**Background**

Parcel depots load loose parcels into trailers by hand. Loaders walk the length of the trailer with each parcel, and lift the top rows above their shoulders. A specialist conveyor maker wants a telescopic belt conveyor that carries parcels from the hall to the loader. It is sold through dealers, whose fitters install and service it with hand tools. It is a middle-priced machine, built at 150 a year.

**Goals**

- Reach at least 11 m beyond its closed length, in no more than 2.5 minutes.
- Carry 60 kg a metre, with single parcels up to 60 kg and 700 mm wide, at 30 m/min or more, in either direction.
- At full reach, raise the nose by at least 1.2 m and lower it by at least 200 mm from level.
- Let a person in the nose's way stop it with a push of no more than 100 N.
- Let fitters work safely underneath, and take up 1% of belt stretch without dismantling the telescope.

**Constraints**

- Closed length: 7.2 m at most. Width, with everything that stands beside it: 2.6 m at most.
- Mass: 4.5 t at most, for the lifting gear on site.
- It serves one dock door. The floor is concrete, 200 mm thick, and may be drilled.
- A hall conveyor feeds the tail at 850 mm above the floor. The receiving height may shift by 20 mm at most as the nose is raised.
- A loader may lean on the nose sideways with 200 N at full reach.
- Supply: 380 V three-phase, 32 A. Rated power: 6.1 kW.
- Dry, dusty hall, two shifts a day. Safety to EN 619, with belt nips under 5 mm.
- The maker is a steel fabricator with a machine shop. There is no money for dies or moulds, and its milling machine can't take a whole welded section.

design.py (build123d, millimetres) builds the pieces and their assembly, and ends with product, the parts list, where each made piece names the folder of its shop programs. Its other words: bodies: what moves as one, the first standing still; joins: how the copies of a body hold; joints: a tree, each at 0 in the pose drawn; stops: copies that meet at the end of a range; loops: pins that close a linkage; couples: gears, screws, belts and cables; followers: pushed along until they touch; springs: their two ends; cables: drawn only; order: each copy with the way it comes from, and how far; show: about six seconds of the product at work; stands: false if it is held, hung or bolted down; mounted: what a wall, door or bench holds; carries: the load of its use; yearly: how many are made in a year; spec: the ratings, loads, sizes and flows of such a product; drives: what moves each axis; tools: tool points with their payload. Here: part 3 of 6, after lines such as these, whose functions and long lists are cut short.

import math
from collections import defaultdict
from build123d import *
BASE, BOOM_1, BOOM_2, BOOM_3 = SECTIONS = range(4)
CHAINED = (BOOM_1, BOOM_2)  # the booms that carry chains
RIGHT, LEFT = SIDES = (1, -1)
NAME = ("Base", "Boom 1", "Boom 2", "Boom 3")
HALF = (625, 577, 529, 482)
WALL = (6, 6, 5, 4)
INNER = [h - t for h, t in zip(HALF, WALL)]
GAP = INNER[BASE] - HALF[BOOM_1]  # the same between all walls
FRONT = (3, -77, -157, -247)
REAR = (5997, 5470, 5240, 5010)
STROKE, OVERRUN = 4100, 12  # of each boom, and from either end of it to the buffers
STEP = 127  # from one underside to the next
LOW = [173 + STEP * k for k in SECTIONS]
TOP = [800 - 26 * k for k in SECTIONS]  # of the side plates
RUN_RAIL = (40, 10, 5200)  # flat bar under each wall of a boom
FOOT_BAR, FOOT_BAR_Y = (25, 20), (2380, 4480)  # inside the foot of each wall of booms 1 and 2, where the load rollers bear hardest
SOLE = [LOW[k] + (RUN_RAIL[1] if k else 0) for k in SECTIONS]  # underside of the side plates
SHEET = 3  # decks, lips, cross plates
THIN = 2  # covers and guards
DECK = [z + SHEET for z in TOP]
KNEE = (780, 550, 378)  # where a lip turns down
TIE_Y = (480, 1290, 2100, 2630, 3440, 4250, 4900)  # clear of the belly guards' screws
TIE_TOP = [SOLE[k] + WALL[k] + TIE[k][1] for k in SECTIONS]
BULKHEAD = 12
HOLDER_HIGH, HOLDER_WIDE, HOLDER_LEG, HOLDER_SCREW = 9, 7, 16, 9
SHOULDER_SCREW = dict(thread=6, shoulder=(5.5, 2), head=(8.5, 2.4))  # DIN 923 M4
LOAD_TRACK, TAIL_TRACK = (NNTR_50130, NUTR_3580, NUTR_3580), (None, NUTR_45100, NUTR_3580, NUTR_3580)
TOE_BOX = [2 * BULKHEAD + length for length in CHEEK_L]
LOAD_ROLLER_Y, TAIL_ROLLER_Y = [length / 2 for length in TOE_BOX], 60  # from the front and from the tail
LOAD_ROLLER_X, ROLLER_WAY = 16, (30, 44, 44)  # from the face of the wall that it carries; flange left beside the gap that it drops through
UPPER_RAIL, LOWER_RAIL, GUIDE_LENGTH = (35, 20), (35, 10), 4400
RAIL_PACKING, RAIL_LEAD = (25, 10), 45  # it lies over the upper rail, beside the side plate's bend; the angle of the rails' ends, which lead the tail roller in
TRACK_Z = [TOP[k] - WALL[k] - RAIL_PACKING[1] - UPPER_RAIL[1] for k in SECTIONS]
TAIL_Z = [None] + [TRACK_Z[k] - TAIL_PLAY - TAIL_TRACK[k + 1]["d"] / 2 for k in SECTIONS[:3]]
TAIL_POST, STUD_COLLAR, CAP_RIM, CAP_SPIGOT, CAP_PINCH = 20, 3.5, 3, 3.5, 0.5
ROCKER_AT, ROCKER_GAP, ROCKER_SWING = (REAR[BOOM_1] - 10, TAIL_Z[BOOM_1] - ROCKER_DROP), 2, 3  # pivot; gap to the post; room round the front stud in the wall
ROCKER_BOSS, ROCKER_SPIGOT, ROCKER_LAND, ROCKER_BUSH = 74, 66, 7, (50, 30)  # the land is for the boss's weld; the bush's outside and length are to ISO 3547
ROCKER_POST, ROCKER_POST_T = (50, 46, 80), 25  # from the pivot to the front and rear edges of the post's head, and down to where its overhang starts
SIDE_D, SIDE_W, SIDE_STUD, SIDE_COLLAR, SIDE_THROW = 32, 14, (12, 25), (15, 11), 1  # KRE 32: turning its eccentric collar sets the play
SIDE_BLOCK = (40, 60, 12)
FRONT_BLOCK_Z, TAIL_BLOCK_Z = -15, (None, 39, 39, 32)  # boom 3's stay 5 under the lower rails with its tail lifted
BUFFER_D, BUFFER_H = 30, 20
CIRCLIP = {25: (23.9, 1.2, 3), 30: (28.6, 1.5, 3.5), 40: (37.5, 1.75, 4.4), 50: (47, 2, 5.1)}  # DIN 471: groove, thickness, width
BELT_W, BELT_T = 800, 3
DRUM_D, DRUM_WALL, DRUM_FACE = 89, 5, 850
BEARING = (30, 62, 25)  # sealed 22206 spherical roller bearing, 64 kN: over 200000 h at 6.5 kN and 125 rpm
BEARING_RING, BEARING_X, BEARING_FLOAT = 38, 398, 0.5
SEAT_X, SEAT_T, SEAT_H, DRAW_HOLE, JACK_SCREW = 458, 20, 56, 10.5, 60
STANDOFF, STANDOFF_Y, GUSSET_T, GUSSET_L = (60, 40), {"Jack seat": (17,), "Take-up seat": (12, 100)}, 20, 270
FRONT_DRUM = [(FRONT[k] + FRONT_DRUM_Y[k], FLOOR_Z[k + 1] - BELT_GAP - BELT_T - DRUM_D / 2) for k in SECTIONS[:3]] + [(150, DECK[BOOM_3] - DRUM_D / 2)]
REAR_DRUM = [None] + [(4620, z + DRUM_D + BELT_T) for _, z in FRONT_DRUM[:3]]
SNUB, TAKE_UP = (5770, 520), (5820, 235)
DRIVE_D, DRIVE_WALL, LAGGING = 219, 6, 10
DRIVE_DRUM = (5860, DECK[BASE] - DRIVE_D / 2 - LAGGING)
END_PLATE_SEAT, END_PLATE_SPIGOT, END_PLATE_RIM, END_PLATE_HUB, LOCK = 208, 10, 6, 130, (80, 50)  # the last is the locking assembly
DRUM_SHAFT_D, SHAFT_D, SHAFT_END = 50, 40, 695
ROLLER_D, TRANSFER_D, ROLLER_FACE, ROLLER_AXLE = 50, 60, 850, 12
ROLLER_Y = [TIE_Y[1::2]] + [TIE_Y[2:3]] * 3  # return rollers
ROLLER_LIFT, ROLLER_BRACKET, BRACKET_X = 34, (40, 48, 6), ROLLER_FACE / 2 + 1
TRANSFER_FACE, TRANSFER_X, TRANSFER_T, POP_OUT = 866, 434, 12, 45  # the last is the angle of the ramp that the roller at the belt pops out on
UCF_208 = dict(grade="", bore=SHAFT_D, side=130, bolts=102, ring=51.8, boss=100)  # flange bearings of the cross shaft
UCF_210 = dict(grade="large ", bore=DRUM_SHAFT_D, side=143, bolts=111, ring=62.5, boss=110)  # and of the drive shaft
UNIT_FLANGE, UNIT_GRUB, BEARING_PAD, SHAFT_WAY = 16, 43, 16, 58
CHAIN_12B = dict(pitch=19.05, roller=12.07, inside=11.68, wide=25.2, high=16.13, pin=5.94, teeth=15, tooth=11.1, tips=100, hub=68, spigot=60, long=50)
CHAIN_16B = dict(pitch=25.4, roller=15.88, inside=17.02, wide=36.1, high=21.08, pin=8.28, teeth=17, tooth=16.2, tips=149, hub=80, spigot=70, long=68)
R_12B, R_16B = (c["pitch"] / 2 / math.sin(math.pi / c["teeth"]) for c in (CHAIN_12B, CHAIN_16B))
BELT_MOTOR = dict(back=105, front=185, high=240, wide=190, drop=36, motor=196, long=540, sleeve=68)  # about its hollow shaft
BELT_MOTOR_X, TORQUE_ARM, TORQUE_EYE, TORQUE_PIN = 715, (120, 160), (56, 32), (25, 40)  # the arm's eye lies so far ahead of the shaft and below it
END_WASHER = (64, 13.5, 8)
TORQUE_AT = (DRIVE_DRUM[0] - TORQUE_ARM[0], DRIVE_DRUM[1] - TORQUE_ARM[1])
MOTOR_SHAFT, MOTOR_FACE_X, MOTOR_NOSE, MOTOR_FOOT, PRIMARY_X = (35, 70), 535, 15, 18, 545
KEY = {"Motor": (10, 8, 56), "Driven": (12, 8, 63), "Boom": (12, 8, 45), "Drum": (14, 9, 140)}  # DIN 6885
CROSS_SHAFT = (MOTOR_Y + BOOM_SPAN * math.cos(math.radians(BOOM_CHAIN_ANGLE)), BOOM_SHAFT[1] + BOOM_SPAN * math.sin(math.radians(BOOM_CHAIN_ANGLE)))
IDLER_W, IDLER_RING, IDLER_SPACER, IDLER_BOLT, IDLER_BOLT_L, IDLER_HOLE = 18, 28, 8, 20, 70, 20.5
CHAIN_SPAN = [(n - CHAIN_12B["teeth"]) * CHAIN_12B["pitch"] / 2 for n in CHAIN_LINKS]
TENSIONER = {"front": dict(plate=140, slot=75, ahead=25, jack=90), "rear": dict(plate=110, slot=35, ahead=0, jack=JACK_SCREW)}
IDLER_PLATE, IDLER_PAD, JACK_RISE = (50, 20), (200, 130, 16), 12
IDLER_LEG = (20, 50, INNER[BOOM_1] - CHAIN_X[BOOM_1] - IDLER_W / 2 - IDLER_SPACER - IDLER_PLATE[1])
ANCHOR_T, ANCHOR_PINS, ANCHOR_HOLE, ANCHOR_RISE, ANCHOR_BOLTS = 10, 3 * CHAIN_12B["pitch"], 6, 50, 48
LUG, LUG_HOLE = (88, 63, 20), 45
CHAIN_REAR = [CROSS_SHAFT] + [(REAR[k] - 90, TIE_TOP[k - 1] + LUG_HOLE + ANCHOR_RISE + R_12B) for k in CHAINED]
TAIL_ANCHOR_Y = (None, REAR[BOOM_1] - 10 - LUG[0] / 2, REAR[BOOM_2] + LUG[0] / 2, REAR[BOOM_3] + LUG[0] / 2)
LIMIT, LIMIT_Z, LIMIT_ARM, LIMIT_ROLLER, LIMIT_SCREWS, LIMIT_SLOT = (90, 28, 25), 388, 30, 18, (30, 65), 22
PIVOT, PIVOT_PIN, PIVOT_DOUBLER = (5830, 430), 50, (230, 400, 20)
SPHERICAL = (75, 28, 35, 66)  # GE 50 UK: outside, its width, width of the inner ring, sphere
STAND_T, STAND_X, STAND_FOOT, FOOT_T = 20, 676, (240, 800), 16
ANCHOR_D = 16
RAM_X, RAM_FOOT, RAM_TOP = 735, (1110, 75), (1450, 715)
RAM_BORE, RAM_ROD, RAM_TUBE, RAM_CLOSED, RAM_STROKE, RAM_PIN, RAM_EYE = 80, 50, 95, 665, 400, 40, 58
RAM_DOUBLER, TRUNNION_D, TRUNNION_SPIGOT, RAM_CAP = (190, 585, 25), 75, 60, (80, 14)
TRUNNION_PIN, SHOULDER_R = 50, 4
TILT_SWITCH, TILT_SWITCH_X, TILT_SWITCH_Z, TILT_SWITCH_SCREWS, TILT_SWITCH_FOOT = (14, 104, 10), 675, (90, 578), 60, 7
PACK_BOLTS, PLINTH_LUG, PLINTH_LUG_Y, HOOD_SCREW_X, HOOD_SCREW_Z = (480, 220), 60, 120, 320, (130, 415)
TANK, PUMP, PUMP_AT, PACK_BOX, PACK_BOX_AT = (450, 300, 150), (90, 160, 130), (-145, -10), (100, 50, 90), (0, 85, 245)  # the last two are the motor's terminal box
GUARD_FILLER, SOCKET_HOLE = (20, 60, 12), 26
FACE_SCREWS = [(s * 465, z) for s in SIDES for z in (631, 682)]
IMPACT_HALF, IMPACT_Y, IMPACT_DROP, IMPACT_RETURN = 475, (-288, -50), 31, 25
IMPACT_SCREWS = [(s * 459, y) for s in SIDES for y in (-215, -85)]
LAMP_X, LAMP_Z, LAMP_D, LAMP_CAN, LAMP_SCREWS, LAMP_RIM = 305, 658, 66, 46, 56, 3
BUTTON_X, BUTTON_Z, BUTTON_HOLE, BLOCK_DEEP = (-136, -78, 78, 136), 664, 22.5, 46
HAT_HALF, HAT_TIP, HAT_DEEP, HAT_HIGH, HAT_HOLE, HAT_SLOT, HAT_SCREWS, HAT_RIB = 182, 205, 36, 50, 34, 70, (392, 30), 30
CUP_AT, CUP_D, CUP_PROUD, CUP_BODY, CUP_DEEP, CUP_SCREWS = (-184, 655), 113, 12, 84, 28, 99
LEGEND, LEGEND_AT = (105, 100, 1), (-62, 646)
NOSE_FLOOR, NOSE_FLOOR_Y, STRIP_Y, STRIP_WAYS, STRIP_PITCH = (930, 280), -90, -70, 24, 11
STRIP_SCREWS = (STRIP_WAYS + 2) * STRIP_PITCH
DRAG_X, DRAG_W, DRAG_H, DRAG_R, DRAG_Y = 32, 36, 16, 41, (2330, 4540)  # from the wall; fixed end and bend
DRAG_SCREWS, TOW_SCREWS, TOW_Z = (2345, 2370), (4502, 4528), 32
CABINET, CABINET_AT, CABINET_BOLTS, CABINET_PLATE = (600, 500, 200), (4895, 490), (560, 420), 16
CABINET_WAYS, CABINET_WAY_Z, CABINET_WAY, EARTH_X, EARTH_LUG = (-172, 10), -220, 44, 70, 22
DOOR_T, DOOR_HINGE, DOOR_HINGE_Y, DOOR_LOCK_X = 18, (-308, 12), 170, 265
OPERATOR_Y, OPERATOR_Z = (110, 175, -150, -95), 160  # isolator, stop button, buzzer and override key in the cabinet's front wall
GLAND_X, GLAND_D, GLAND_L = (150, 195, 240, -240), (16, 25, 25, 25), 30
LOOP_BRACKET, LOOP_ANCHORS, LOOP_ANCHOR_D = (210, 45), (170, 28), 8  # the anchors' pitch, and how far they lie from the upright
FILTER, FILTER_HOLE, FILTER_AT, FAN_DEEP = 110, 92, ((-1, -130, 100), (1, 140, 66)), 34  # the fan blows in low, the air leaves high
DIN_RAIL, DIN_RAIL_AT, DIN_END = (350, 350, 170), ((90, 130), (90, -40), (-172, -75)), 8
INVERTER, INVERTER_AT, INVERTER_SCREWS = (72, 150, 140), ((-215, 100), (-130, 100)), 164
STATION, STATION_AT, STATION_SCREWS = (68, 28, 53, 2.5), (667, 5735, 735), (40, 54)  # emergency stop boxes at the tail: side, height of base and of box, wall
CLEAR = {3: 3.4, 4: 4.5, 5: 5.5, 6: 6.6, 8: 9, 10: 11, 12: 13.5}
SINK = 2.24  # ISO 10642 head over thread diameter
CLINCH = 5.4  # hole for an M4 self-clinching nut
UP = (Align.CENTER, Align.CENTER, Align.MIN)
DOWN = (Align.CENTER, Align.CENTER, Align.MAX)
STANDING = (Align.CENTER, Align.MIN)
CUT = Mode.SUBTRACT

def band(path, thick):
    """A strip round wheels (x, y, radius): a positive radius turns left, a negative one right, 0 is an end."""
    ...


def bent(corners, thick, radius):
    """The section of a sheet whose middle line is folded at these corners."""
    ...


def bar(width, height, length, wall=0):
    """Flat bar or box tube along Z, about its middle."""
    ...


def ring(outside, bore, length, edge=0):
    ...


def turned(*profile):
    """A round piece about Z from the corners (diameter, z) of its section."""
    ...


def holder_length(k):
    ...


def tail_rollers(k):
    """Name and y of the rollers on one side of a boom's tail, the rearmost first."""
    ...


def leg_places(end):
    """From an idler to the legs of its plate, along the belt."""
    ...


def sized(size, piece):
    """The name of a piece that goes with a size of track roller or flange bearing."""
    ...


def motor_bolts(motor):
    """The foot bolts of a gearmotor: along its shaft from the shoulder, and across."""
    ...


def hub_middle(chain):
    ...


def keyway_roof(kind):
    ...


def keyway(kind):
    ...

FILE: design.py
def make_button_guard():
    x, z = HAT_HALF - THIN / 2, HAT_DEEP - THIN / 2
    with BuildPart() as part:
        with BuildSketch(Plane.XZ):
            add(bent([(-HAT_TIP, THIN / 2), (-x, THIN / 2), (-x, z), (x, z), (x, THIN / 2), (HAT_TIP, THIN / 2)], THIN, THIN))
        extrude(amount=HAT_HIGH / 2, both=True)
        tips = part.edges().filter_by(Axis.Z).group_by(Axis.X)
        fillet(tips[0] + tips[-1], 4)
        with BuildSketch():
            SlotOverall(HAT_SLOT, HAT_HOLE)
            with Locations(*[(x, 0) for x in BUTTON_X]):
                Circle(HAT_HOLE / 2)
            with GridLocations(*HAT_SCREWS, 2, 2):
                Circle(CLEAR[4] / 2)
        extrude(amount=HAT_DEEP, mode=CUT)
    return part.part


def make_guard_rib():
    return bar(HAT_RIB, SHEET, 2 * (HAT_HALF - 2 * THIN))


def make_impact_plate():
    y, top, low = IMPACT_Y[0] + SHEET / 2, SHEET / 2, 1.5 * SHEET - IMPACT_DROP
    with BuildPart() as part:
        with BuildSketch(Plane.YZ):
            add(bent([(IMPACT_Y[1], top), (y, top), (y, low), (IMPACT_Y[0] + IMPACT_RETURN, low)], SHEET, 4))
        extrude(amount=IMPACT_HALF, both=True)
        with Locations(*[(x, y, SHEET) for x, y in IMPACT_SCREWS]):
            CounterSinkHole(5 / 2, 4 * SINK / 2, SHEET, 90)
    return part.part


def make_joystick_cup():
    floor = SHEET - CUP_DEEP
    with BuildPart() as part:
        add(turned((BUTTON_HOLE, -CUP_DEEP), (CUP_BODY - 16, -CUP_DEEP), (CUP_BODY, -6), (CUP_BODY, 0), (CUP_D, 0), (CUP_D, CUP_PROUD - 2), (CUP_D - 4, CUP_PROUD), (CUP_BODY + 2, CUP_PROUD), (CUP_BODY - 26, floor), (BUTTON_HOLE, floor)))
        with Locations((0, 0, CUP_PROUD)), PolarLocations(CUP_SCREWS / 2, 4, 45):
            CounterSinkHole(CLEAR[4] / 2, 4 * SINK / 2, CUP_PROUD, 90)
    return part.part


def make_legend_plate():
    with BuildPart() as part:
        with BuildSketch():
            RectangleRounded(*LEGEND[:2], 2)
        extrude(amount=LEGEND[2])
    return part.part


# ================================================================ bought parts
HEXAGON = {6: (10, 4, 5.2), 8: (13, 5.3, 6.8), 10: (16, 6.4, 8.4), 12: (18, 7.5, 10.8), 14: (21, 8.8, 12.8), 16: (24, 10, 14.8), 20: (30, 12.5, 18)}  # flats, head, nut
CAP_HEAD = {4: 7, 6: 10, 8: 13, 10: 16}
BUTTON_HEAD = {3: 5.7, 4: 7.6, 5: 9.5, 6: 10.5}


def make_screw(standard, d, length):
    with BuildPart() as screw:
        Cylinder(d / 2, length, align=DOWN)
        if standard in ("ISO4014", "ISO4017"):
            with BuildSketch():
                RegularPolygon(HEXAGON[d][0] / 2, 6, major_radius=False)
            extrude(amount=HEXAGON[d][1])
            return screw.part
        top = {"ISO4762": d, "ISO7380": 0.55 * d}.get(standard, 0)
        if standard == "ISO4762":
            Cylinder(CAP_HEAD[d] / 2, top, align=UP)
        if standard == "ISO10642":
            Cone(d / 2, SINK * d / 2, (SINK - 1) * d / 2, align=DOWN)
        if standard == "ISO7380":
            with BuildSketch(Plane.XZ):
                with BuildLine():
                    rim = Polyline((0.38 * d, top), (0, top), (0, 0), (BUTTON_HEAD[d] / 2, 0), (BUTTON_HEAD[d] / 2, 0.1 * d))
                    RadiusArc(rim @ 0, rim @ 1, d)
                make_face()
            revolve(axis=Axis.Z)
        with BuildSketch(Plane.XY.offset(top)):
            RegularPolygon(0.3 * d, 6)
        extrude(amount=-0.35 * d, mode=CUT)
    return screw.part


def make_nut(d, flats=None, high=None):
    with BuildPart() as nut:
        with BuildSketch():
            RegularPolygon((flats or HEXAGON[d][0]) / 2, 6, major_radius=False)
            Circle(d / 2, mode=CUT)
        extrude(amount=high or HEXAGON[d][2])
    return nut.part


def make_shoulder_screw():
    """z = 0 is the face that the shoulder seats on."""
    length, (shoulder, high), (head, thick) = SHOULDER_SCREW.values()
    with BuildPart() as part:
        add(turned((0, -length), (4, -length), (4, 0), (shoulder, 0), (shoulder, high), (head, high), (head, high + thick - 0.5), (head - 1, high + thick), (0, high + thick)))
        with Locations((0, 0, high + thick)):
            Box(head, 1.2, thick / 2, align=DOWN, mode=CUT)
    return part.part


def make_end_washer():
    return ring(*END_WASHER)


def make_clinch_nut():
    return turned((4, -0.9), (CLINCH, -0.9), (CLINCH, 0), (7.9, 0), (7.9, 2), (4, 2))


def make_earth_lug():
    with BuildPart() as part:
        Cylinder(6, 1, align=UP)
        Box(EARTH_LUG, 5, 1, align=(Align.MIN, Align.CENTER, Align.MIN))
        with Locations(Location((EARTH_LUG, 0, 3.2), (0, 90, 0))):
            Cylinder(3, 10, align=DOWN)
        Hole(6.4 / 2)
    return part.part


def make_floor_anchor():
    with BuildPart() as part:
        Cylinder(ANCHOR_D / 2, FOOT_T + 28, align=UP)
        with Locations((0, 0, FOOT_T)):
            Cylinder(30 / 2, 3, align=UP)
        with Locations((0, 0, FOOT_T + 3)):
            add(make_nut(ANCHOR_D))
    return part.part


def make_wedge_anchor():
    with BuildPart() as part:
        Cylinder(LOOP_ANCHOR_D / 2, 20, align=UP)
        with Locations((0, 0, SHEET)):
            Cylinder(16 / 2, 1.6, align=UP)
        with Locations((0, 0, SHEET + 1.6)):
            add(make_nut(LOOP_ANCHOR_D))
    return part.part


def make_circlip(size):
    groove, thick, wide = CIRCLIP[size]
    with BuildPart() as part:
        add(ring(groove + 2 * wide, groove, thick))
        Box(size / 7, size, thick, align=(Align.CENTER, Align.MAX, Align.MIN), mode=CUT)
    return part.part


def make_key(kind):
    return keyway(kind)


def make_bearing_inner():
    return ring(BEARING_RING, BEARING[0], BEARING[2])


def make_bearing_outer():
    return ring(BEARING[1], BEARING_RING + 0.1, BEARING[2])


def race(bore, d, width):
    return turned((bore, -width / 2), (d, -width / 2), (d, -width / 4), (d + 6, -width / 4), (d + 6, width / 4), (d, width / 4), (d, width / 2), (bore, width / 2))


def raceway(d, width):
    return race(0, d + 0.1, width + 0.2)


def make_track_race(size):
    return race(size["bore"], size["face"] + 2, size["wide"])


def make_track_roller(size):
    with BuildPart() as part:
        Cylinder(size["d"] / 2, size["wide"] - 1)
        chamfer(part.edges().filter_by(GeomType.CIRCLE), 1)
        add(raceway(size["face"] + 2, size["wide"]), mode=CUT)
    return part.part


def make_rocker_bush():
    return ring(ROCKER_BUSH[0], TAIL_TRACK[BOOM_1]["bore"], ROCKER_BUSH[1], 0.5)


def make_side_stud():
    with BuildPart() as part:
        add(race(0, 18, SIDE_W + 2))
        with Locations((0, 0, -SIDE_W / 2 - 1)):
            Cylinder(SIDE_STUD[0] / 2, SIDE_STUD[1], align=DOWN)
            with Locations((0, SIDE_THROW)):
                Cylinder(SIDE_COLLAR[0] / 2 - 0.02, SIDE_COLLAR[1], align=DOWN)
    return part.part


def make_side_nut():
    with BuildPart() as part:
        add(make_nut(SIDE_STUD[0], high=12))
        add(ring(26, SIDE_STUD[0], 2))
    return part.part


def make_locking_assembly():
    """Its screws draw two cones together, which grip shaft and hub and centre them."""
    with BuildPart() as part:
        add(ring(LOCK[0], DRUM_SHAFT_D, LOCK[1]))
        with Locations((0, 0, LOCK[1])), PolarLocations((LOCK[0] + DRUM_SHAFT_D) / 4, 8, 22.5):
            Cylinder(CAP_HEAD[8] / 2, 8, align=UP)
    return part.part


def make_side_roller():
    with BuildPart() as part:
        Cylinder(SIDE_D / 2, SIDE_W)
        add(raceway(18, SIDE_W + 2), mode=CUT)
    return part.part


def make_buffer():
    return turned((0, -20), (8, -20), (8, 0), (BUFFER_D, 0), (BUFFER_D, BUFFER_H - 2), (BUFFER_D - 4, BUFFER_H), (0, BUFFER_H))


def make_roller_axle(face):
    with BuildPart() as part:
        Cylinder(ROLLER_AXLE / 2, face + 17)
        with Locations(*[(0, 0, s * (face / 2 - 9.25)) for s in SIDES]):
            add(race(0, 20, 20))
    return part.part


def make_roller_shell(d, face):
    with BuildPart() as part:
        Cylinder(d / 2, face)
        fillet(part.edges().filter_by(GeomType.CIRCLE), 2)
        Cylinder(d / 2 - 1.5, face - 38, mode=CUT)
        with Locations(*[(0, 0, s * (face / 2 - 9.25)) for s in SIDES]):
            add(raceway(20, 20), mode=CUT)
    return part.part


def cap_seat(d):
    """A boss with the groove that an end cap snaps into."""
    return turned((0, UNIT_FLANGE), (d, UNIT_FLANGE), (d - 6, 31), (d - 9, 31), (d - 9, 33.5), (d - 7, 33.5), (d - 8, 36), (0, 36))


def make_unit_housing(unit):
    side, bolts = unit["side"], unit["bolts"]
    with BuildPart() as part:
        with BuildSketch():
            RectangleRounded(side, side, (side - bolts) / 2)
            with GridLocations(bolts, bolts, 2, 2):
                Circle(16 / 2, mode=CUT)
        extrude(amount=UNIT_FLANGE)
        add(cap_seat(unit["boss"]))
        with Locations(Location((0, 0, 27), (0, 90, 0))):  # grease nipple
            Cylinder(3.5, unit["boss"] / 2 + 8, align=UP)
        Hole(unit["ring"] / 2 + 0.05)
        with Locations((0, 0, 21)):
            add(raceway(unit["ring"], 38), mode=CUT)
    return part.part


def make_unit_cap(unit, way=0):
    d, bore = unit["boss"] - 4, unit["boss"] - 6.8
    return turned((bore, 31.5), (d, 31.5), (d, 56), (d - 6, 60), (way, 60), (way, 58.5), (d - 7, 58.5), (bore, 55.5), (bore, 33.5), (d - 4, 33.5))


def make_unit_insert(unit):
    with BuildPart() as part:
        with Locations((0, 0, 21)):
            add(race(unit["bore"], unit["ring"], 38))
            add(ring(unit["ring"], unit["bore"], 30.2))
        with Locations(*grub_places(unit)):
            Hole(8 / 2, 12)
    return part.part


def grub_places(unit):
    return [Rot(0, 0, angle) * Location((unit["bore"] / 2 + 10, 0, UNIT_GRUB), (0, 90, 0)) for angle in (0, 120)]


def make_spherical_inner():
    with BuildPart() as part:
        Sphere(SPHERICAL[3] / 2)
        Cylinder(SPHERICAL[3], SPHERICAL[2], mode=Mode.INTERSECT)
        Hole(PIVOT_PIN / 2)
    return part.part


def make_spherical_outer():
    with BuildPart() as part:
        Cylinder(SPHERICAL[0] / 2, SPHERICAL[1])
        Sphere(SPHERICAL[3] / 2 + 0.05, mode=CUT)
    return part.part


def toothed(chain):
    """A sprocket's rim; a gap points along +X."""
    pitch_radius, seat = chain["pitch"] / 2 / math.sin(math.pi / chain["teeth"]), 0.51 * chain["roller"]
    with BuildPart(mode=Mode.PRIVATE) as part:
        with BuildSketch():
            Circle(chain["tips"] / 2)
            with PolarLocations(pitch_radius, chain["teeth"]):
                Circle(seat, mode=CUT)
                Polygon((-seat / 2, -0.86 * seat), (seat, -1.73 * seat), (seat, 1.73 * seat), (-seat / 2, 0.86 * seat), align=None, mode=CUT)
        extrude(amount=chain["tooth"] / 2, both=True)
    return part.part


def make_sprocket(chain):
    with BuildPart() as part:
        add(toothed(chain))
        Hole(chain["spigot"] / 2)
    return part.part


def make_idler_sprocket():
    with BuildPart() as part:
        add(toothed(CHAIN_12B))
        add(raceway(IDLER_RING, IDLER_W), mode=CUT)
    return part.part


def make_idler_race():
    return race(IDLER_BOLT + 0.1, IDLER_RING, IDLER_W)


def make_short_chain(links):
    c = CHAIN_16B
    run = (links - c["teeth"]) / 2
    half = [Vector(n * c["pitch"], R_16B) if n < run else Vector(run * c["pitch"], 0) + Vector(0, R_16B).rotate(Axis.Z, (run - n) * 360 / c["teeth"]) for n in range(links // 2)]
    pins = half + [Vector(run * c["pitch"], 0) - p for p in half]
    places = [Location((p + q) / 2, math.degrees(math.atan2(q.Y - p.Y, q.X - p.X))) for p, q in zip(pins, pins[1:] + pins[:1])]
    with BuildPart() as part:
        for first, z in ((0, c["inside"] / 2), (1, c["inside"] / 2 + 4.2)):  # inner and outer plates
            with BuildSketch(Plane.XY.offset(z), Plane.XY.offset(-z - 3.5)):
                with Locations(*places[first::2]):
                    SlotCenterToCenter(c["pitch"], c["high"])
            extrude(amount=3.5)
        with Locations(*pins):
            Cylinder(c["roller"] / 2, c["inside"])
            Cylinder(c["pin"] / 2, c["wide"])
    return part.part


def chain_anchors(k):
    """Where the long chain of section k is anchored: y, and 1 on its upper run or -1 on its lower."""
    return [(TAIL_ANCHOR_Y[k + 1], 1), (TIE_Y[0], -1)] if k else [(TAIL_ANCHOR_Y[BOOM_1], -1)]


def make_long_chain(k):
    c, span = CHAIN_12B, CHAIN_SPAN[k]
    with BuildPart() as part:
        with BuildSketch(), Locations((-span / 2, 0)):
            SlotCenterToCenter(span, 2 * R_12B + c["high"])
            SlotCenterToCenter(span, 2 * R_12B - c["high"], mode=CUT)
        extrude(amount=c["wide"] / 2, both=True)
        with Locations((0, 0), (-span, 0)):  # the teeth run between the plates
            Box(c["tips"] + 10, c["tips"] + 10, c["inside"], mode=CUT)
        with Locations(*[(y - CHAIN_REAR[k][0], run * R_12B) for y, run in chain_anchors(k)]):
            Box(ANCHOR_PINS + c["pitch"], c["pitch"], c["inside"], mode=CUT)
            with GridLocations(ANCHOR_PINS, 0, 2, 1):
                Cylinder(c["pin"] / 2, c["wide"])
    return part.part


# The belt is one endless loop. It is drawn in lengths, each on the section that it lies in, so that it follows the booms
def belt(path, floor=None):
    """A length of belt along a path in (y, z); its end is feathered where it runs onto the next length at floor (y, z)."""
    with BuildPart() as part:
        with BuildSketch():
            add(band(path, BELT_T))
            if floor:
                with Locations(floor):
                    Rectangle(120, 20, align=(Align.CENTER, Align.MAX), mode=CUT)
        extrude(amount=BELT_W / 2, both=True)
    return part.part


def carrying_run(k):
    """From where it leaves the belt of the next boom, up over the lip: the path, and that place."""
    foot = ((KNEE + FRONT_DRUM[BOOM_3])[k + 1], DECK[k + 1] + BELT_T)
    return [(foot[0], foot[1] - BELT_T / 2, 0), (KNEE[k], DECK[k] - 60, -60 - BELT_T / 2)], (foot[0], foot[1] + 0.1)


def return_run(k):
    """Forward over the return rollers, round the front drum, and back to the next boom's rear drum."""
    rollers = [(y, TIE_TOP[k] + ROLLER_LIFT, (ROLLER_D + BELT_T) / 2) for y in ROLLER_Y[k][::-1]]
    wrap = (DRUM_D + BELT_T) / 2
    return [*rollers, (*FRONT_DRUM[k], -wrap), (REAR_DRUM[BOOM_3][0] + 18, FRONT_DRUM[k][1] + wrap, 0)]


def make_base_belt():
    (path, foot), wrap = carrying_run(BASE), (DRUM_D + BELT_T) / 2
    return belt([*path, (*DRIVE_DRUM, -DRIVE_D / 2 - LAGGING - BELT_T / 2), (*SNUB, wrap), (*TAKE_UP, -wrap), *return_run(BASE)], foot)


def make_boom_belt(k):
    (y, z), wrap = REAR_DRUM[k], (DRUM_D + BELT_T) / 2
    loop = belt([(y - 10, z - wrap, 0), (y, z, wrap), *return_run(k)], (y, z - DRUM_D / 2 + 0.1))
    if k == BOOM_3:
        return loop
    path, foot = carrying_run(k)
    return Part([loop.solid(), belt([*path, (KNEE[k] + STROKE + 60, DECK[k] + BELT_T / 2, 0)], foot).solid()])


def make_brush(k):
    """A steel back in the holder, and bristles that reach the next wall."""
    with BuildPart() as part:
        with Locations((BULKHEAD + 8, 0, 0)):
            Box(holder_length(k) - BULKHEAD - 8, HOLDER_HIGH - 3, WALL[k] + GAP - LEGEND[2] - 0.2, align=(Align.MIN, Align.CENTER, Align.MIN))
    return part.part


def motor_body(d, length):
    """A finned stator and the cowl over its fan, along Z from the gear case."""
    with BuildPart() as part:
        with BuildSketch():
            Circle(d / 2 - 12)
            with PolarLocations(d / 2 - 9, 20):
                Rectangle(14, 4)
        extrude(amount=length - 110)
        with Locations((0, 0, length - 110)):
            add(ring(d, 0, 110, 8))
    return part.part


def make_belt_gearmotor():
    """A helical-bevel gearmotor that hangs on the drive shaft, which lies along Z; the motor points along +X."""
    m, eye = BELT_MOTOR, (TORQUE_ARM[0], -TORQUE_ARM[1])
    with BuildPart() as part:
        with BuildSketch(Plane.XY.offset(4)), Locations((-m["back"], -m["drop"] / 2)):
            RectangleRounded(m["back"] + m["front"], m["high"], 30, align=(Align.MIN, Align.CENTER))
        extrude(amount=m["wide"] - 8)
        with Locations((m["front"], -m["drop"], m["wide"] / 2)):
            with Locations(Rot(0, 90, 0)):
                add(motor_body(m["motor"], m["long"] - m["front"]))
            with Locations((70, 15 - m["motor"] / 2)):  # terminal box
                Box(100, 60, 100, align=(Align.CENTER, Align.MAX, Align.CENTER))
        with BuildSketch():  # torque arm
            SlotCenterPoint((eye[0] / 2, eye[1] / 2), eye, TORQUE_EYE[0] - 6)
        extrude(amount=-10)
        with Locations((0, 0, -10)):
            Cylinder(70, 14, align=UP)
        with Locations(eye):
            Cylinder(TORQUE_EYE[0] / 2, TORQUE_EYE[1], align=DOWN)
            Hole(TORQUE_PIN[0] / 2)
        with Locations((0, 0, m["wide"] - 32)):
            add(cap_seat(UCF_210["boss"]))
        Hole(m["sleeve"] / 2 + 0.05)
        with Locations((0, 0, m["wide"] / 2)):
            add(raceway(m["sleeve"], m["wide"]), mode=CUT)
    return part.part


def make_hollow_shaft():
    wide = BELT_MOTOR["wide"]
    with BuildPart() as part:
        with Locations((0, 0, wide / 2)):
            add(race(DRUM_SHAFT_D + 0.04, BELT_MOTOR["sleeve"], wide))
        Box(keyway_roof("Drum"), KEY["Drum"][0], wide, align=(Align.MIN, Align.CENTER, Align.MIN), mode=CUT)
    return part.part


def make_gearmotor(motor):
    """An inline helical gearmotor on feet; its shaft points along +X from the shoulder."""
    high, case, r = motor["height"], motor["case"], motor["motor"] / 2
    back, tail = -MOTOR_NOSE - case, MOTOR_SHAFT[1] - motor["long"]
    with BuildPart() as part:
        with BuildSketch(Plane.YZ.offset(back)) as gearcase:
            with Locations((0, -high)):
                Rectangle(motor["feet"][1] - 36, high + 85, align=STANDING)
                fillet(gearcase.vertices().group_by(Axis.Y)[-1], 45)
                Rectangle(motor["wide"], MOTOR_FOOT, align=STANDING)
        extrude(amount=case)
        with Locations(Location((back, 0, 0), (0, -90, 0))):
            add(motor_body(2 * r, back - tail))
        with Locations((back - 70, 0, r - 15)):  # terminal box
            Box(100, 100, 60, align=UP)
        with Locations(Plane.YZ):
            Cylinder(42, MOTOR_NOSE, align=DOWN)
        with Locations(Plane.YZ.offset(-30)):
            add(raceway(45, 60), mode=CUT)
        with BuildSketch(Plane.XY.offset(-high)), Locations(*motor_bolts(motor)):
            Circle(CLEAR[12] / 2)
        extrude(amount=MOTOR_FOOT, mode=CUT)
    return part.part


def make_motor_shaft():
    d, length = MOTOR_SHAFT
    with BuildPart() as part:
        Cylinder(d / 2, length, align=UP)
        with Locations((0, 0, -30)):
            add(race(0, 45, 60))
        with Locations((0, 0, PRIMARY_X + hub_middle(CHAIN_16B) - MOTOR_FACE_X)):
            add(keyway("Motor"), mode=CUT)
    return part.part

def make_ram_barrel():
    """Along Z from the lower pin, which lies along X."""
    with BuildPart() as part:
        add(turned((0, 45), (RAM_TUBE - 30, 45), (RAM_TUBE, 55), (RAM_TUBE, 545), (RAM_ROD + 0.1, 545), (RAM_ROD + 0.1, 105 + RAM_STROKE), (RAM_BORE, 105 + RAM_STROKE), (RAM_BORE, 65), (0, 65)))
        Cylinder(40, RAM_EYE, rotation=(0, 90, 0))
        Box(RAM_EYE, 56, 54, align=UP)
        with Locations((0, -RAM_TUBE / 2 - 15, 115)):  # hose-burst valve
            Box(50, 40, 70)
        with Locations(Plane.YZ):
            Hole(RAM_PIN / 2)
    return part.part


def make_ram_rod():
    """Along Z, about the upper pin."""
    return turned((0, 65 - RAM_CLOSED), (RAM_BORE - 0.1, 65 - RAM_CLOSED), (RAM_BORE - 0.1, 105 - RAM_CLOSED), (RAM_ROD, 105 - RAM_CLOSED), (RAM_ROD, -110), (0, -110))


def make_ram_eye():
    with BuildPart() as part:
        Sphere(50, rotation=(0, 90, 0))
        Box(RAM_EYE, 110, 110, mode=Mode.INTERSECT)
        Cylinder(RAM_EYE / 2 - 1, 110, align=DOWN)
        with Locations(Rot(-90, 0, 0)):  # grease nipple of the bush
            Cylinder(3.5, 58, align=UP)
        with Locations(*[Location((s * RAM_EYE / 2, 0, 0), (0, s * 90, 0)) for s in SIDES]):
            CounterSinkHole(TRUNNION_PIN / 2, TRUNNION_PIN / 2 + SHOULDER_R, RAM_EYE, 90)
    return part.part


def make_power_pack():
    with BuildPart() as part:
        Box(PACK_BOLTS[0] + 30, PACK_BOLTS[1] + 40, 5, align=UP)
        Box(*TANK, align=UP)
        with Locations((55, -20, TANK[2] + 85)):  # motor
            Cylinder(90, 310, rotation=(0, 90, 0))
        with Locations(PACK_BOX_AT):
            Box(*PACK_BOX)
        with Locations((*PUMP_AT, TANK[2])):  # pump, relief valve and lowering valve
            Box(*PUMP, align=UP)
        with Locations((180, 110, TANK[2])):  # filler
            Cylinder(22, 30, align=UP)
        with GridLocations(*PACK_BOLTS, 2, 2):
            Hole(CLEAR[8] / 2)
    return part.part


def make_hose_tee():
    with BuildPart() as part:
        Box(30, 30, 30, align=UP)
        with Locations((0, 0, 15)):
            Cylinder(9, 70, rotation=(0, 90, 0))
        with Locations((0, 17, 15)):
            Cylinder(9, 34, rotation=(90, 0, 0))
    return part.part


def make_limit_switch():
    """The lever turns about Z; the back lies on z = 0."""
    with BuildPart() as part:
        with Locations((-LIMIT[1] / 2, 0)):
            Box(*LIMIT, align=(Align.MIN, Align.CENTER, Align.MIN))
        fillet(part.edges().filter_by(Axis.Z), 3)
        with Locations((0, 0, LIMIT[2] - 8)):
            add(raceway(8, 16), mode=CUT)
        with Locations(*[(x, 0) for x in LIMIT_SCREWS]):
            Hole(6 / 2, 15)
    return part.part


def make_limit_lever():
    with BuildPart() as part:
        with Locations((0, 0, LIMIT[2] - 8)):
            add(race(0, 8, 16))
            Cylinder(4, 9, align=UP)
        with BuildSketch(Plane.XY.offset(LIMIT[2] + 1)), Locations((0, LIMIT_ARM / 2)):
            SlotCenterToCenter(LIMIT_ARM, 12, rotation=90)
        extrude(amount=4)
        with Locations((0, LIMIT_ARM, LIMIT[2] + 5)):
            Cylinder(LIMIT_ROLLER / 2, 7, align=UP)
    return part.part


def make_tilt_switch():
    with BuildPart() as part:
        with BuildSketch():
            RectangleRounded(*TILT_SWITCH[:2], 3)
        extrude(amount=TILT_SWITCH[2])
        with Locations((0, 0, TILT_SWITCH[2])), GridLocations(0, TILT_SWITCH_SCREWS, 1, 2):
            CounterBoreHole(CLEAR[4] / 2, 4.2, TILT_SWITCH[2] - TILT_SWITCH_FOOT)
    return part.part


def make_bumper_switch():
    with BuildPart() as part:
        Box(49, 18, 26, align=DOWN)
        Cylinder(12 / 2, 13, align=UP)
        Hole(7.1 / 2, 14)
    return part.part


def make_switch_plunger():
    return turned((0, -8), (7, -8), (7, 21), (5, 22), (0, 22))


def operator(*head):
    """A 22 mm operator: threaded barrel, collar, and a head from corners (diameter, z)."""
    return turned((0, -14), (22, -14), (22, 0), (29.5, 0), (29.5, 9), *head)


def make_push_button():
    return operator((27, 11), (23, 11), (23, 16), (0, 16))


def make_emergency_stop():
    return operator((20, 11), (20, 19), (32, 21), (32, 32), (26, 36), (0, 37))


def make_buzzer_lamp():
    return operator((28, 22), (22, 26), (0, 26))


def make_key_switch():
    with BuildPart() as part:
        add(operator((24, 11), (24, 18), (0, 18)))
        Box(2.5, 20, 40, align=UP)
    return part.part


def make_joystick():
    with BuildPart() as part:
        add(operator((14, 14), (7, 15), (7, 30), (0, 30)))
        with Locations((0, 0, 29)):
            Sphere(8)
    return part.part


def make_isolator_knob():
    with BuildPart() as part:
        add(operator((0, 9)))
        Box(64, 64, 6, align=UP)
        Box(12, 44, 32, align=UP)
    return part.part


def make_contact_block(width=30, length=40):
    """Fixing ring and contacts, behind the panel."""
    with BuildPart() as part:
        Cylinder(29 / 2, 8, align=DOWN)
        with Locations((0, 0, -8)):
            Box(width, length, BLOCK_DEEP - 8, align=DOWN)
        Hole(22 / 2, 16)
    return part.part


def station_shell(high):
    side, wall = STATION[0], STATION[3]
    with BuildPart() as part:
        with BuildSketch():
            RectangleRounded(side, side, 5)
        extrude(amount=high)
        offset(amount=-wall, openings=part.faces().sort_by(Axis.Z)[-1])
    return part.part


def make_station_base():
    with BuildPart() as part:
        add(station_shell(STATION[1]))
        with GridLocations(*STATION_SCREWS, 2, 2):
            Hole(CLEAR[4] / 2)
        with Locations(Location((0, -STATION[0] / 2, STATION[1] / 2), (90, 0, 0))):
            Hole(GLAND_D[0] / 2 + 0.1, STATION[3])
    return part.part


def make_station_lid():
    """Drawn upside down."""
    with BuildPart() as part:
        add(station_shell(STATION[2] - STATION[1]))
        fillet(part.edges().group_by(Axis.Z)[0], 2)
        Hole(BUTTON_HOLE / 2)
    return part.part


def make_station_button():
    """Mushroom head, fixing ring and contacts, about the top of the lid."""
    with BuildPart() as part:
        add(operator((18, 11), (18, 20), (40, 22), (40, 32), (32, 38), (0, 39)))
        with Locations((0, 0, -STATION[3])):
            add(make_contact_block(30, 30))
    return part.part


def make_lamp_housing():
    with BuildPart() as part:
        add(turned((0, -45), (LAMP_CAN, -45), (LAMP_CAN, 0), (LAMP_D, 0), (LAMP_D, 1.5), (LAMP_D - 3, LAMP_RIM), (44, LAMP_RIM), (42, -3), (30, -8), (0, -8)))
        with PolarLocations(LAMP_SCREWS / 2, 3, 30):
            Hole(CLEAR[3] / 2)
    return part.part


def make_lamp_lens():
    with BuildPart() as part:
        add(turned((0, -8), (29, -8), (29, -2), (27, -1), (0, -1)))
        with Locations((0, 0, -2.5)), PolarLocations(7, 3, 90):
            Sphere(5)
    return part.part


def make_terminal_strip():
    with BuildPart() as part:
        Box(STRIP_SCREWS + 16, 30, 10, align=UP)
        with GridLocations(STRIP_PITCH, 0, STRIP_WAYS, 1):
            Box(9, 30, 24, align=UP)
        with GridLocations(STRIP_SCREWS, 0, 2, 1):
            Hole(CLEAR[4] / 2)
    return part.part


def make_drag_chain_run():
    length = DRAG_Y[1] + OVERRUN - DRAG_Y[0]
    with BuildPart() as part:
        Box(DRAG_W, length, DRAG_H, align=(Align.CENTER, Align.MIN, Align.MIN))
        with Locations((0, 0, SHEET)):
            Box(DRAG_W - 2 * THIN, length, DRAG_H, align=(Align.CENTER, Align.MIN, Align.MIN), mode=CUT)
        with Locations(*[(0, y - DRAG_Y[0], SHEET) for y in DRAG_SCREWS]):
            CounterSinkHole(5 / 2, 4 * SINK / 2, SHEET, 90)
    return part.part


def make_drag_chain_bend(side):
    """The bend, about its middle, with the end bracket that reaches up to the boom's wall."""
    wide, rise = DRAG_W - 2 * THIN - 0.6, LOW[BOOM_1] + TOW_Z - drag_bend_z(BASE)
    with BuildPart() as part:
        for thick, width, mode in ((DRAG_H, wide, Mode.ADD), (DRAG_H - THIN, wide - 2 * THIN, CUT)):
            r = DRAG_R - DRAG_H + thick / 2
            with BuildSketch(Plane.YZ):
                add(band([(-10, -r, 0), (0, 0, r), (-50, r, 0)], thick))
            extrude(amount=width / 2, both=True, mode=mode)
        with BuildSketch(Plane.YZ.offset(side * (DRAG_X - GAP))):
            with Locations((-25, DRAG_R - 1)):
                Rectangle(50, rise - DRAG_R + 12, align=STANDING)
            with Locations(*[(y - DRAG_Y[1], rise) for y in TOW_SCREWS]):
                Circle(CLEAR[4] / 2, mode=CUT)
        extrude(amount=side * SHEET)
    return part.part


def drag_bend_z(k):
    return TIE_TOP[BASE] + k * STEP + THIN + SHEET + 0.3 + DRAG_R


def make_cabinet():
    """A wall enclosure with its mounting plate; the back lies on z = 0."""
    wide, high, deep = CABINET
    with BuildPart() as part:
        Box(wide, high, deep, align=UP)
        with Locations((0, 0, THIN)):
            Box(wide - 2 * THIN, high - 2 * THIN, deep, align=UP, mode=CUT)
        with Locations((0, 40, CABINET_PLATE)):
            Box(530, 360, SHEET, align=DOWN)
            with GridLocations(500, 330, 2, 2):
                Cylinder(8, CABINET_PLATE, align=DOWN)
        with Locations((0, 0, CABINET_PLATE)), Locations(*cabinet_screws()):
            Hole(4 / 2, SHEET)
        with Locations(*GridLocations(*CABINET_BOLTS, 2, 2), (EARTH_X, CABINET_WAY_Z)):
            Hole(CLEAR[6] / 2, THIN)
        with Locations(*[(x, CABINET_WAY_Z) for x in CABINET_WAYS]):
            Hole(CABINET_WAY / 2, THIN)
        for x, d in zip(GLAND_X, GLAND_D):
            with Locations(Location((x, -high / 2, deep / 2), (90, 0, 0))):
                Hole(d / 2 + 0.1, THIN)
        with Locations(*filter_places()):
            Box(FILTER_HOLE, FILTER_HOLE, THIN, align=DOWN, mode=CUT)
        with Locations(*operator_places()):
            Hole(BUTTON_HOLE / 2, THIN)
        with Locations((wide / 2, 0, deep)):  # keeper of the lock
            Box(17, 40, THIN, align=(Align.MAX, Align.CENTER, Align.MAX))
        for s in SIDES:  # lift-off hinges
            with Locations(Location((DOOR_HINGE[0], s * DOOR_HINGE_Y, deep + DOOR_HINGE[1]), (-90, 0, 0))):
                Cylinder(6, 30, align=DOWN)
                Cylinder(3, 25, align=UP)
                Box(4, 40, 30, align=(Align.CENTER, Align.MIN, Align.MAX))
                with Locations((0, 20)):
                    Box(9, 20, 30, align=(Align.MIN, Align.MIN, Align.MAX))
    return part.part


def filter_places():
    return [Location((s * CABINET[0] / 2, y, z), (0, s * 90, 0)) for s, y, z in FILTER_AT]


def make_air_filter(deep):
    """A louvred frame that snaps into the wall; the deep one holds the fan."""
    with BuildPart() as part:
        Box(FILTER, FILTER, 6, align=UP)
        Box(FILTER_HOLE - 0.2, FILTER_HOLE - 0.2, deep, align=DOWN)
        with Locations((0, 0, -THIN)):
            Box(FILTER_HOLE + 1, 60, 3, align=DOWN)
        Box(FILTER_HOLE - 4, FILTER_HOLE - 4, deep, align=DOWN, mode=CUT)
        with GridLocations(0, 11, 1, 8):
            Box(FILTER_HOLE - 8, 7, 6, align=UP, mode=CUT)
        if deep == FAN_DEEP:
            Cylinder(17, deep, align=DOWN)
            with Locations((0, 0, 12 - deep)), PolarLocations(28, 7):
                Box(26, 20, 1.5, rotation=(40, 0, 0))
    return part.part


def operator_places():
    return [Location((CABINET[0] / 2, y, OPERATOR_Z), (0, 90, 0)) for y in OPERATOR_Y]


def cabinet_screws():
    return [(x + s * (length / 2 - DIN_END), y) for length, (x, y) in zip(DIN_RAIL, DIN_RAIL_AT) for s in SIDES] + [(x, y + s * INVERTER_SCREWS / 2) for x, y in INVERTER_AT for s in SIDES]


def make_cabinet_door():
    wide, high, _ = CABINET
    with BuildPart() as part:
        Box(wide, high, DOOR_T, align=UP)
        Box(wide - 2 * THIN, high - 2 * THIN, DOOR_T - THIN, align=UP, mode=CUT)
        for s in SIDES:
            with Locations(Location((DOOR_HINGE[0], s * DOOR_HINGE_Y, DOOR_HINGE[1]), (-90, 0, 0))):
                add(ring(12, 6.1, 30))
                with Locations((7, 0)):
                    Box(4, 6, 30, align=UP)
        with Locations((DOOR_LOCK_X, 0)):
            Hole(20.1 / 2)
    return part.part


def make_door_lock():
    """A quarter turn frees its tongue from behind the keeper."""
    with BuildPart() as part:
        add(turned((0, -THIN), (26, -THIN), (26, DOOR_T - THIN), (20, DOOR_T - THIN), (20, DOOR_T), (28, DOOR_T), (26, DOOR_T + 5), (0, DOOR_T + 5)))
        with Locations((-10, 0, -THIN)):
            Box(40, 18, SHEET, align=(Align.MIN, Align.CENTER, Align.MAX))
        with Locations((0, 0, DOOR_T + 5)):
            Box(5, 26, 14, align=UP)
    return part.part


def make_din_rail(length):
    with BuildPart() as part:  # EN 60715, 35 x 7.5
        with BuildSketch(Plane.YZ):
            Polygon((-13.5, 0), (13.5, 0), (13.5, 6.5), (17.5, 6.5), (17.5, 7.5), (12.5, 7.5), (12.5, 1), (-12.5, 1), (-12.5, 7.5), (-17.5, 7.5), (-17.5, 6.5), (-13.5, 6.5), align=None)
        extrude(amount=length / 2, both=True)
        with GridLocations(length - 2 * DIN_END, 0, 2, 1):
            Hole(CLEAR[4] / 2)
    return part.part


def make_rail_unit(wide, high, deep):
    """Switchgear that snaps onto the rail."""
    with BuildPart() as part:
        with BuildSketch(Plane.YZ):
            with Locations((0, 5)):
                Rectangle(high, 0.7 * deep, align=STANDING)
                Rectangle(45, deep, align=STANDING)
            Polygon((-17.6, 5), (17.6, 5), (17, 6.45), (17.6, 6.45), (17.6, 7.5), (-17.6, 7.5), (-17.6, 6.45), (-17, 6.45), align=None, mode=CUT)
        extrude(amount=wide / 2, both=True)
    return part.part


def make_inverter():
    wide, high, deep = INVERTER
    with BuildPart() as part:
        Box(wide, INVERTER_SCREWS + 14, 1, align=UP)
        Box(wide, high, deep, align=UP)
        with Locations((0, 0, 6)), GridLocations(10, 0, 6, 1):  # heat sink
            Box(6, high, 35, align=UP, mode=CUT)
        with Locations((0, 30, deep)):  # keypad
            Box(56, 60, 4, align=UP)
        with GridLocations(0, INVERTER_SCREWS, 1, 2):
            Hole(CLEAR[4] / 2)
    return part.part


def make_grommet(hole, wall):
    """It is pushed in from one side, and its bead catches behind the wall."""
    return turned((hole - 6, -wall - 2), (hole - 1, -wall - 2), (hole + 1.2, -wall), (hole, -wall), (hole, 0), (hole + 4, 0), (hole + 4, 2), (hole - 6, 2))


def make_blanking_plug():
    with BuildPart() as part:
        add(make_grommet(SOCKET_HOLE, THIN))
        Cylinder(SOCKET_HOLE / 2, 2, align=UP)
    return part.part


def make_gland(d):
    return turned((d - 8, -9), (d, -9), (d, 0), (d + 8, 0), (d + 8, 7), (d + 2, 7), (d + 2, 12), (d + 6, 12), (d + 6, 24), (d - 3, GLAND_L), (d - 8, GLAND_L))


# ================================================================ where the copies go, in the order of assembly
PLACES, BODIES = defaultdict(list), defaultdict(list, stand=[])
JOINS, JOINTS, COUPLES, FOLLOWERS, STOPS, LOOPS, SPRINGS, MOUNTED = ([] for _ in range(8))
BODY = [name.lower() for name in NAME]
X, Y, Z = Vector(1, 0, 0), Vector(0, 1, 0), Vector(0, 0, 1)
FITTED = {}  # copies that later steps refer to


def upright(x, y, z, turn=0):
    """Local x along the belt, y up, z to the right."""
    return Pos(x, y, z) * Plane.YZ.location * Rot(0, 0, turn)


def outward(side, x, y, z, turn=0):
    return upright(side * x, y, z, turn) * Rot(90 - 90 * side, 0, 0)


def inward(side, x, y, z, turn=0):
    return outward(-side, -x, y, z, turn)


def on_edge(side, x, thick, y, z, turn=0):
    """An upright plate that reaches outward from x."""
    return upright(x if side == RIGHT else -x - thick, y, z, turn)


def forward(x, y, z):
    return Pos(x, y, z) * Rot(90, 0, 0)


def backward(x, y, z):
    return Pos(x, y, z) * Rot(-90, 0, 0)


def downward(x, y, z):
    return Pos(x, y, z) * Rot(180, 0, 0)


def grid(x_pitch, y_pitch):
    return GridLocations(x_pitch, y_pitch, 1 + bool(x_pitch), 1 + bool(y_pitch)).local_locations


def put(piece, body, place):
    PLACES[piece].append(place)
    BODIES[body].append(f"{piece}-{len(PLACES[piece])}")
    return BODIES[body][-1]


def joint(kind, name, on, at, axis=X, moves=None, **words):
    JOINTS.append({"name": name, "type": kind, "on": on, "moves": moves or name, "at": at, "axis": axis, **words})
    return moves or name


class Bench:
    """The steps of one sub-assembly, whose pieces belong to one body unless another is named. Screws without a lock nut go in with threadlocker."""

    def __init__(self, name, body):
        self.name, self.body, self.steps = name, body, []

    def on(self, body):
        """The same steps, for pieces of another body."""
        other = Bench(self.name, body)
        other.steps = self.steps
        return other

    def step(self, copies, *moves, **words):
        way = {"path": moves} if len(moves) > 1 else {"from": moves[0].normalized(), "travel": moves[0].length} if moves else {}
        self.steps.append({"put": copies, **way, **words})

    def fit(self, piece, place, *moves, body=None, **joins):
        """One copy, its way out from its place, and what it is joined to."""
        copy = put(piece, body or self.body, place)
        self.step([copy], *moves)
        JOINS.extend([copy, other, kind] for kind, others in joins.items() for other in ([others] if isinstance(others, str) else others))
        return copy

    def screw(self, piece, places, travel=60):
        self.step([put(piece, self.body, place) for place in places], places[0].z_axis.direction * travel)

    def clinch(self, sheet, places):
        self.screw("Clinch nut", places, 10)
        JOINS.extend([nut, sheet, "press"] for nut in self.steps[-1]["put"])

    def unit(self, parts, place, *moves):
        """The parts (piece, body) of a bought unit."""
        copies = [put(piece, body, place) for piece, body in parts]
        self.step(copies, *moves)
        return copies

    def thread(self, piece, place, body=None):
        copy = put(piece, body or self.body, place)
        self.step([copy], in_place="threaded")
        return copy

    def take(self, group, *moves):
        self.steps.append({"group": group.name, "steps": group.steps})
        self.step(["@" + group.name], *moves)


def drum_places(k):
    """Name, middle and seat of the idler drums of a section. The belt pulls each against its jack screws or away from its draw bolts."""
    if k == BASE:
        return [("snub drum", SNUB, "Jack seat"), ("take-up drum", TAKE_UP, "Take-up seat"), ("base front drum", FRONT_DRUM[k], "Take-up seat")]
    return [(f"{BODY[k]} rear drum", REAR_DRUM[k], "Draw seat"), (f"{BODY[k]} front drum", FRONT_DRUM[k], "Jack seat")]


def seat_facing(at):
    """1 if a drum's screws lie behind it; those of the base's front take-up lie ahead."""
    return -1 if at == FRONT_DRUM[BASE] else 1


def idler_places(k):
    y, z = CHAIN_REAR[k]
    return [("front", y - CHAIN_SPAN[k], z)] + [("rear", y, z)] * (k != BASE)


def side_block_places(k, s):
    """The block inside the toe guides the next boom; the one outside the tail runs along the parent's wall."""
    places = []
    if k != BOOM_3:
        places.append(("toe", Pos(s * INNER[k], FRONT[k] + TOE_BOX[k] + SIDE_BLOCK[1] / 2, LOW[k + 1] + FRONT_BLOCK_Z) * Rot(0, 0, 90 + 90 * s)))
    if k != BASE:
        places.append(("tail", Pos(s * HALF[k], REAR[k] - TAIL_ROLLER_Y, LOW[k] + TAIL_BLOCK_Z[k]) * Rot(0, 0, 90 - 90 * s)))
    return places


def load_roller_place(k):
    return HALF[k + 1] - LOAD_ROLLER_X, FRONT[k] + LOAD_ROLLER_Y[k], LOW[k + 1] - LOAD_TRACK[k]["d"] / 2


def hand(s):
    return "right" if s == RIGHT else "left"


def weld_side(k, s):
    """A side plate with all that is welded to it while it lies on the bench. All welds are MAG fillets; long seams are stitched."""
    b = Bench(f"{BODY[k]} {hand(s)} side", BODY[k])
    inside, outside = X * -s * 250, X * s * 150
    wall = FITTED["wall", k, s] = b.fit(f"{NAME[k]} side {hand(s)}", upright(s * HALF[k], 0, 0))
    for name, place in side_block_places(k, s):
        b.fit("Side roller block", place, inside if name == "toe" else outside, weld=wall)
    for name, (y, z), seat in drum_places(k):
        end, foot = "front" if (y, z) == FRONT_DRUM[k] else "rear", wall
        if (k, end) == (BASE, "rear"):
            foot = [b.fit("Standoff", upright(s * (INNER[k] + SEAT_X + SEAT_T) / 2, y + dy, z), inside, weld=wall) for dy in STANDOFF_Y[seat]]
        elif k != BOOM_3:
            place = Pos(s * (SEAT_X + SEAT_T), y, z - (SEAT_H - GUSSET_T) / 2) * Rot(0, 90 - 90 * s, 0)
            foot = FITTED[end, "gusset", k, s] = b.fit(f"{NAME[k]} {end} gusset", place, inside, weld=wall)
        place = upright(s * (SEAT_X + SEAT_T / 2), y, z) * Rot(0, 90 - 90 * seat_facing((y, z)), 0) * Pos(0, 0, -SEAT_T / 2)
        FITTED["seat", name, s] = b.fit(seat, place, inside, weld=foot)
    if k != BOOM_3:
        y = max(tail_rollers(k + 1).values()) + TAIL_ROLLER_Y - GUIDE_LENGTH / 2
        # The seams of upper rail and packing run unbroken over their front 1600; the lower rail is set from it with a gauge
        packing = b.fit("Rail packing", forward(s * (INNER[k] - UPPER_RAIL[0] + RAIL_PACKING[0] / 2), y, TOP[k] - WALL[k] - RAIL_PACKING[1] / 2), inside, weld=wall)
        b.fit("Upper rail", forward(s * (INNER[k] - UPPER_RAIL[0] / 2), y, TRACK_Z[k] + UPPER_RAIL[1] / 2), inside, weld=[wall, packing])
        FITTED["lower rail", k, s] = b.fit("Lower rail", forward(s * (INNER[k] - LOWER_RAIL[0] / 2), y, TAIL_Z[k + 1] - (TAIL_TRACK[k + 1]["d"] + LOWER_RAIL[1]) / 2), inside, weld=wall)
    if k != BASE:
        thick, *at = (ROCKER_POST_T, *ROCKER_AT) if k == BOOM_1 else (TAIL_POST, REAR[k] - TAIL_ROLLER_Y, TAIL_Z[k])
        FITTED["running rail", k, s] = b.fit("Running rail", forward(s * (HALF[k] - RUN_RAIL[0] / 2), FRONT[k] + RUN_RAIL[2] / 2, LOW[k] + RUN_RAIL[1] / 2), -Z * 50, weld=wall)
        tail = Bench(f"{b.body} {hand(s)} tail post", b.body)
        post = FITTED["tail post", k, s] = tail.fit(f"{NAME[k]} tail post", on_edge(s, INNER[k] - thick, thick, *at), weld=wall)
        if k == BOOM_1:  # a 6 fillet runs round the boss's shoulder, and then the bush's seat is bored
            FITTED["rocker boss", s] = tail.fit("Rocker boss", outward(s, HALF[k], *at), outside, press=post, weld=post)
        else:
            tail.fit(f"{NAME[k]} tail stud", outward(s, HALF[k], *at), inside, press=post, weld=post)
        b.take(tail, inside)
    if k in CHAINED:
        # Over the foot bar's length its seams to web and flange run unbroken, as do the running rail's, and weld fills the groove under the bend
        place = forward(s * INNER[k], sum(FOOT_BAR_Y) / 2, SOLE[k] + WALL[k]) * Rot(0, 90 + 90 * s, 0)
        FITTED["foot bar", k, s] = b.fit("Foot bar", place, inside, weld=wall)
        for end, y, z in idler_places(k):
            legs = [b.fit("Idler leg", outward(s, INNER[k] - IDLER_LEG[2], y + dy, z), inside, weld=wall) for dy in leg_places(end)]
            b.fit("Long idler plate" if end == "front" else "Idler plate", inward(s, INNER[k] - IDLER_LEG[2], y - TENSIONER[end]["ahead"], z), inside, weld=legs)
    if k == BOOM_1:
        b.fit("Anchor lug", on_edge(s, HALF[k], LUG[2], TAIL_ANCHOR_Y[k], CROSS_SHAFT[1] - R_12B - ANCHOR_RISE), outside, weld=wall)
    if k == BOOM_3:
        for x, z in FACE_SCREWS[:2]:
            b.fit("Face tab", backward(s * x, FRONT[k], z), inside, weld=wall)
        FITTED["transfer bracket", s] = b.fit("Transfer bracket", on_edge(s, TRANSFER_X, TRANSFER_T, 0, TOP[k]), inside, weld=wall)
    if k == BASE:
        doubler = b.fit("Ram doubler", on_edge(s, HALF[k], RAM_DOUBLER[2], *RAM_TOP), outside, weld=wall)
        b.fit("Ram trunnion", outward(s, HALF[k] + RAM_DOUBLER[2], *RAM_TOP), outside, weld=doubler)
        pivot = Bench(f"{b.body} {hand(s)} pivot", b.body)  # the boss is welded in and bored before its doubler goes onto the wall
        doubler = pivot.fit("Pivot doubler", on_edge(s, HALF[k], PIVOT_DOUBLER[2], *PIVOT), weld=wall)
        pivot.fit("Pivot boss", outward(s, HALF[k] + PIVOT_DOUBLER[2], *PIVOT), outside, weld=doubler)
        b.take(pivot, outside)
        if s == LEFT:
            FITTED["torque pin"] = b.fit("Torque pin", outward(s, HALF[k] + PIVOT_DOUBLER[2], *TORQUE_AT), outside, weld=doubler)
        for unit, at in ((UCF_210, DRIVE_DRUM), (UCF_208, CROSS_SHAFT)):
            b.fit(sized(unit, "bearing pad"), outward(s, HALF[k], *at), outside, weld=wall)
        (_, y, z), = idler_places(k)
        pad = b.fit("Idler pad", outward(s, HALF[k], y - TENSIONER["front"]["ahead"], z), outside, weld=wall)
        b.fit("Idler leg", outward(s, HALF[k] + IDLER_PAD[2], y + leg_places("front")[0], z), outside, weld=pad)
    return b
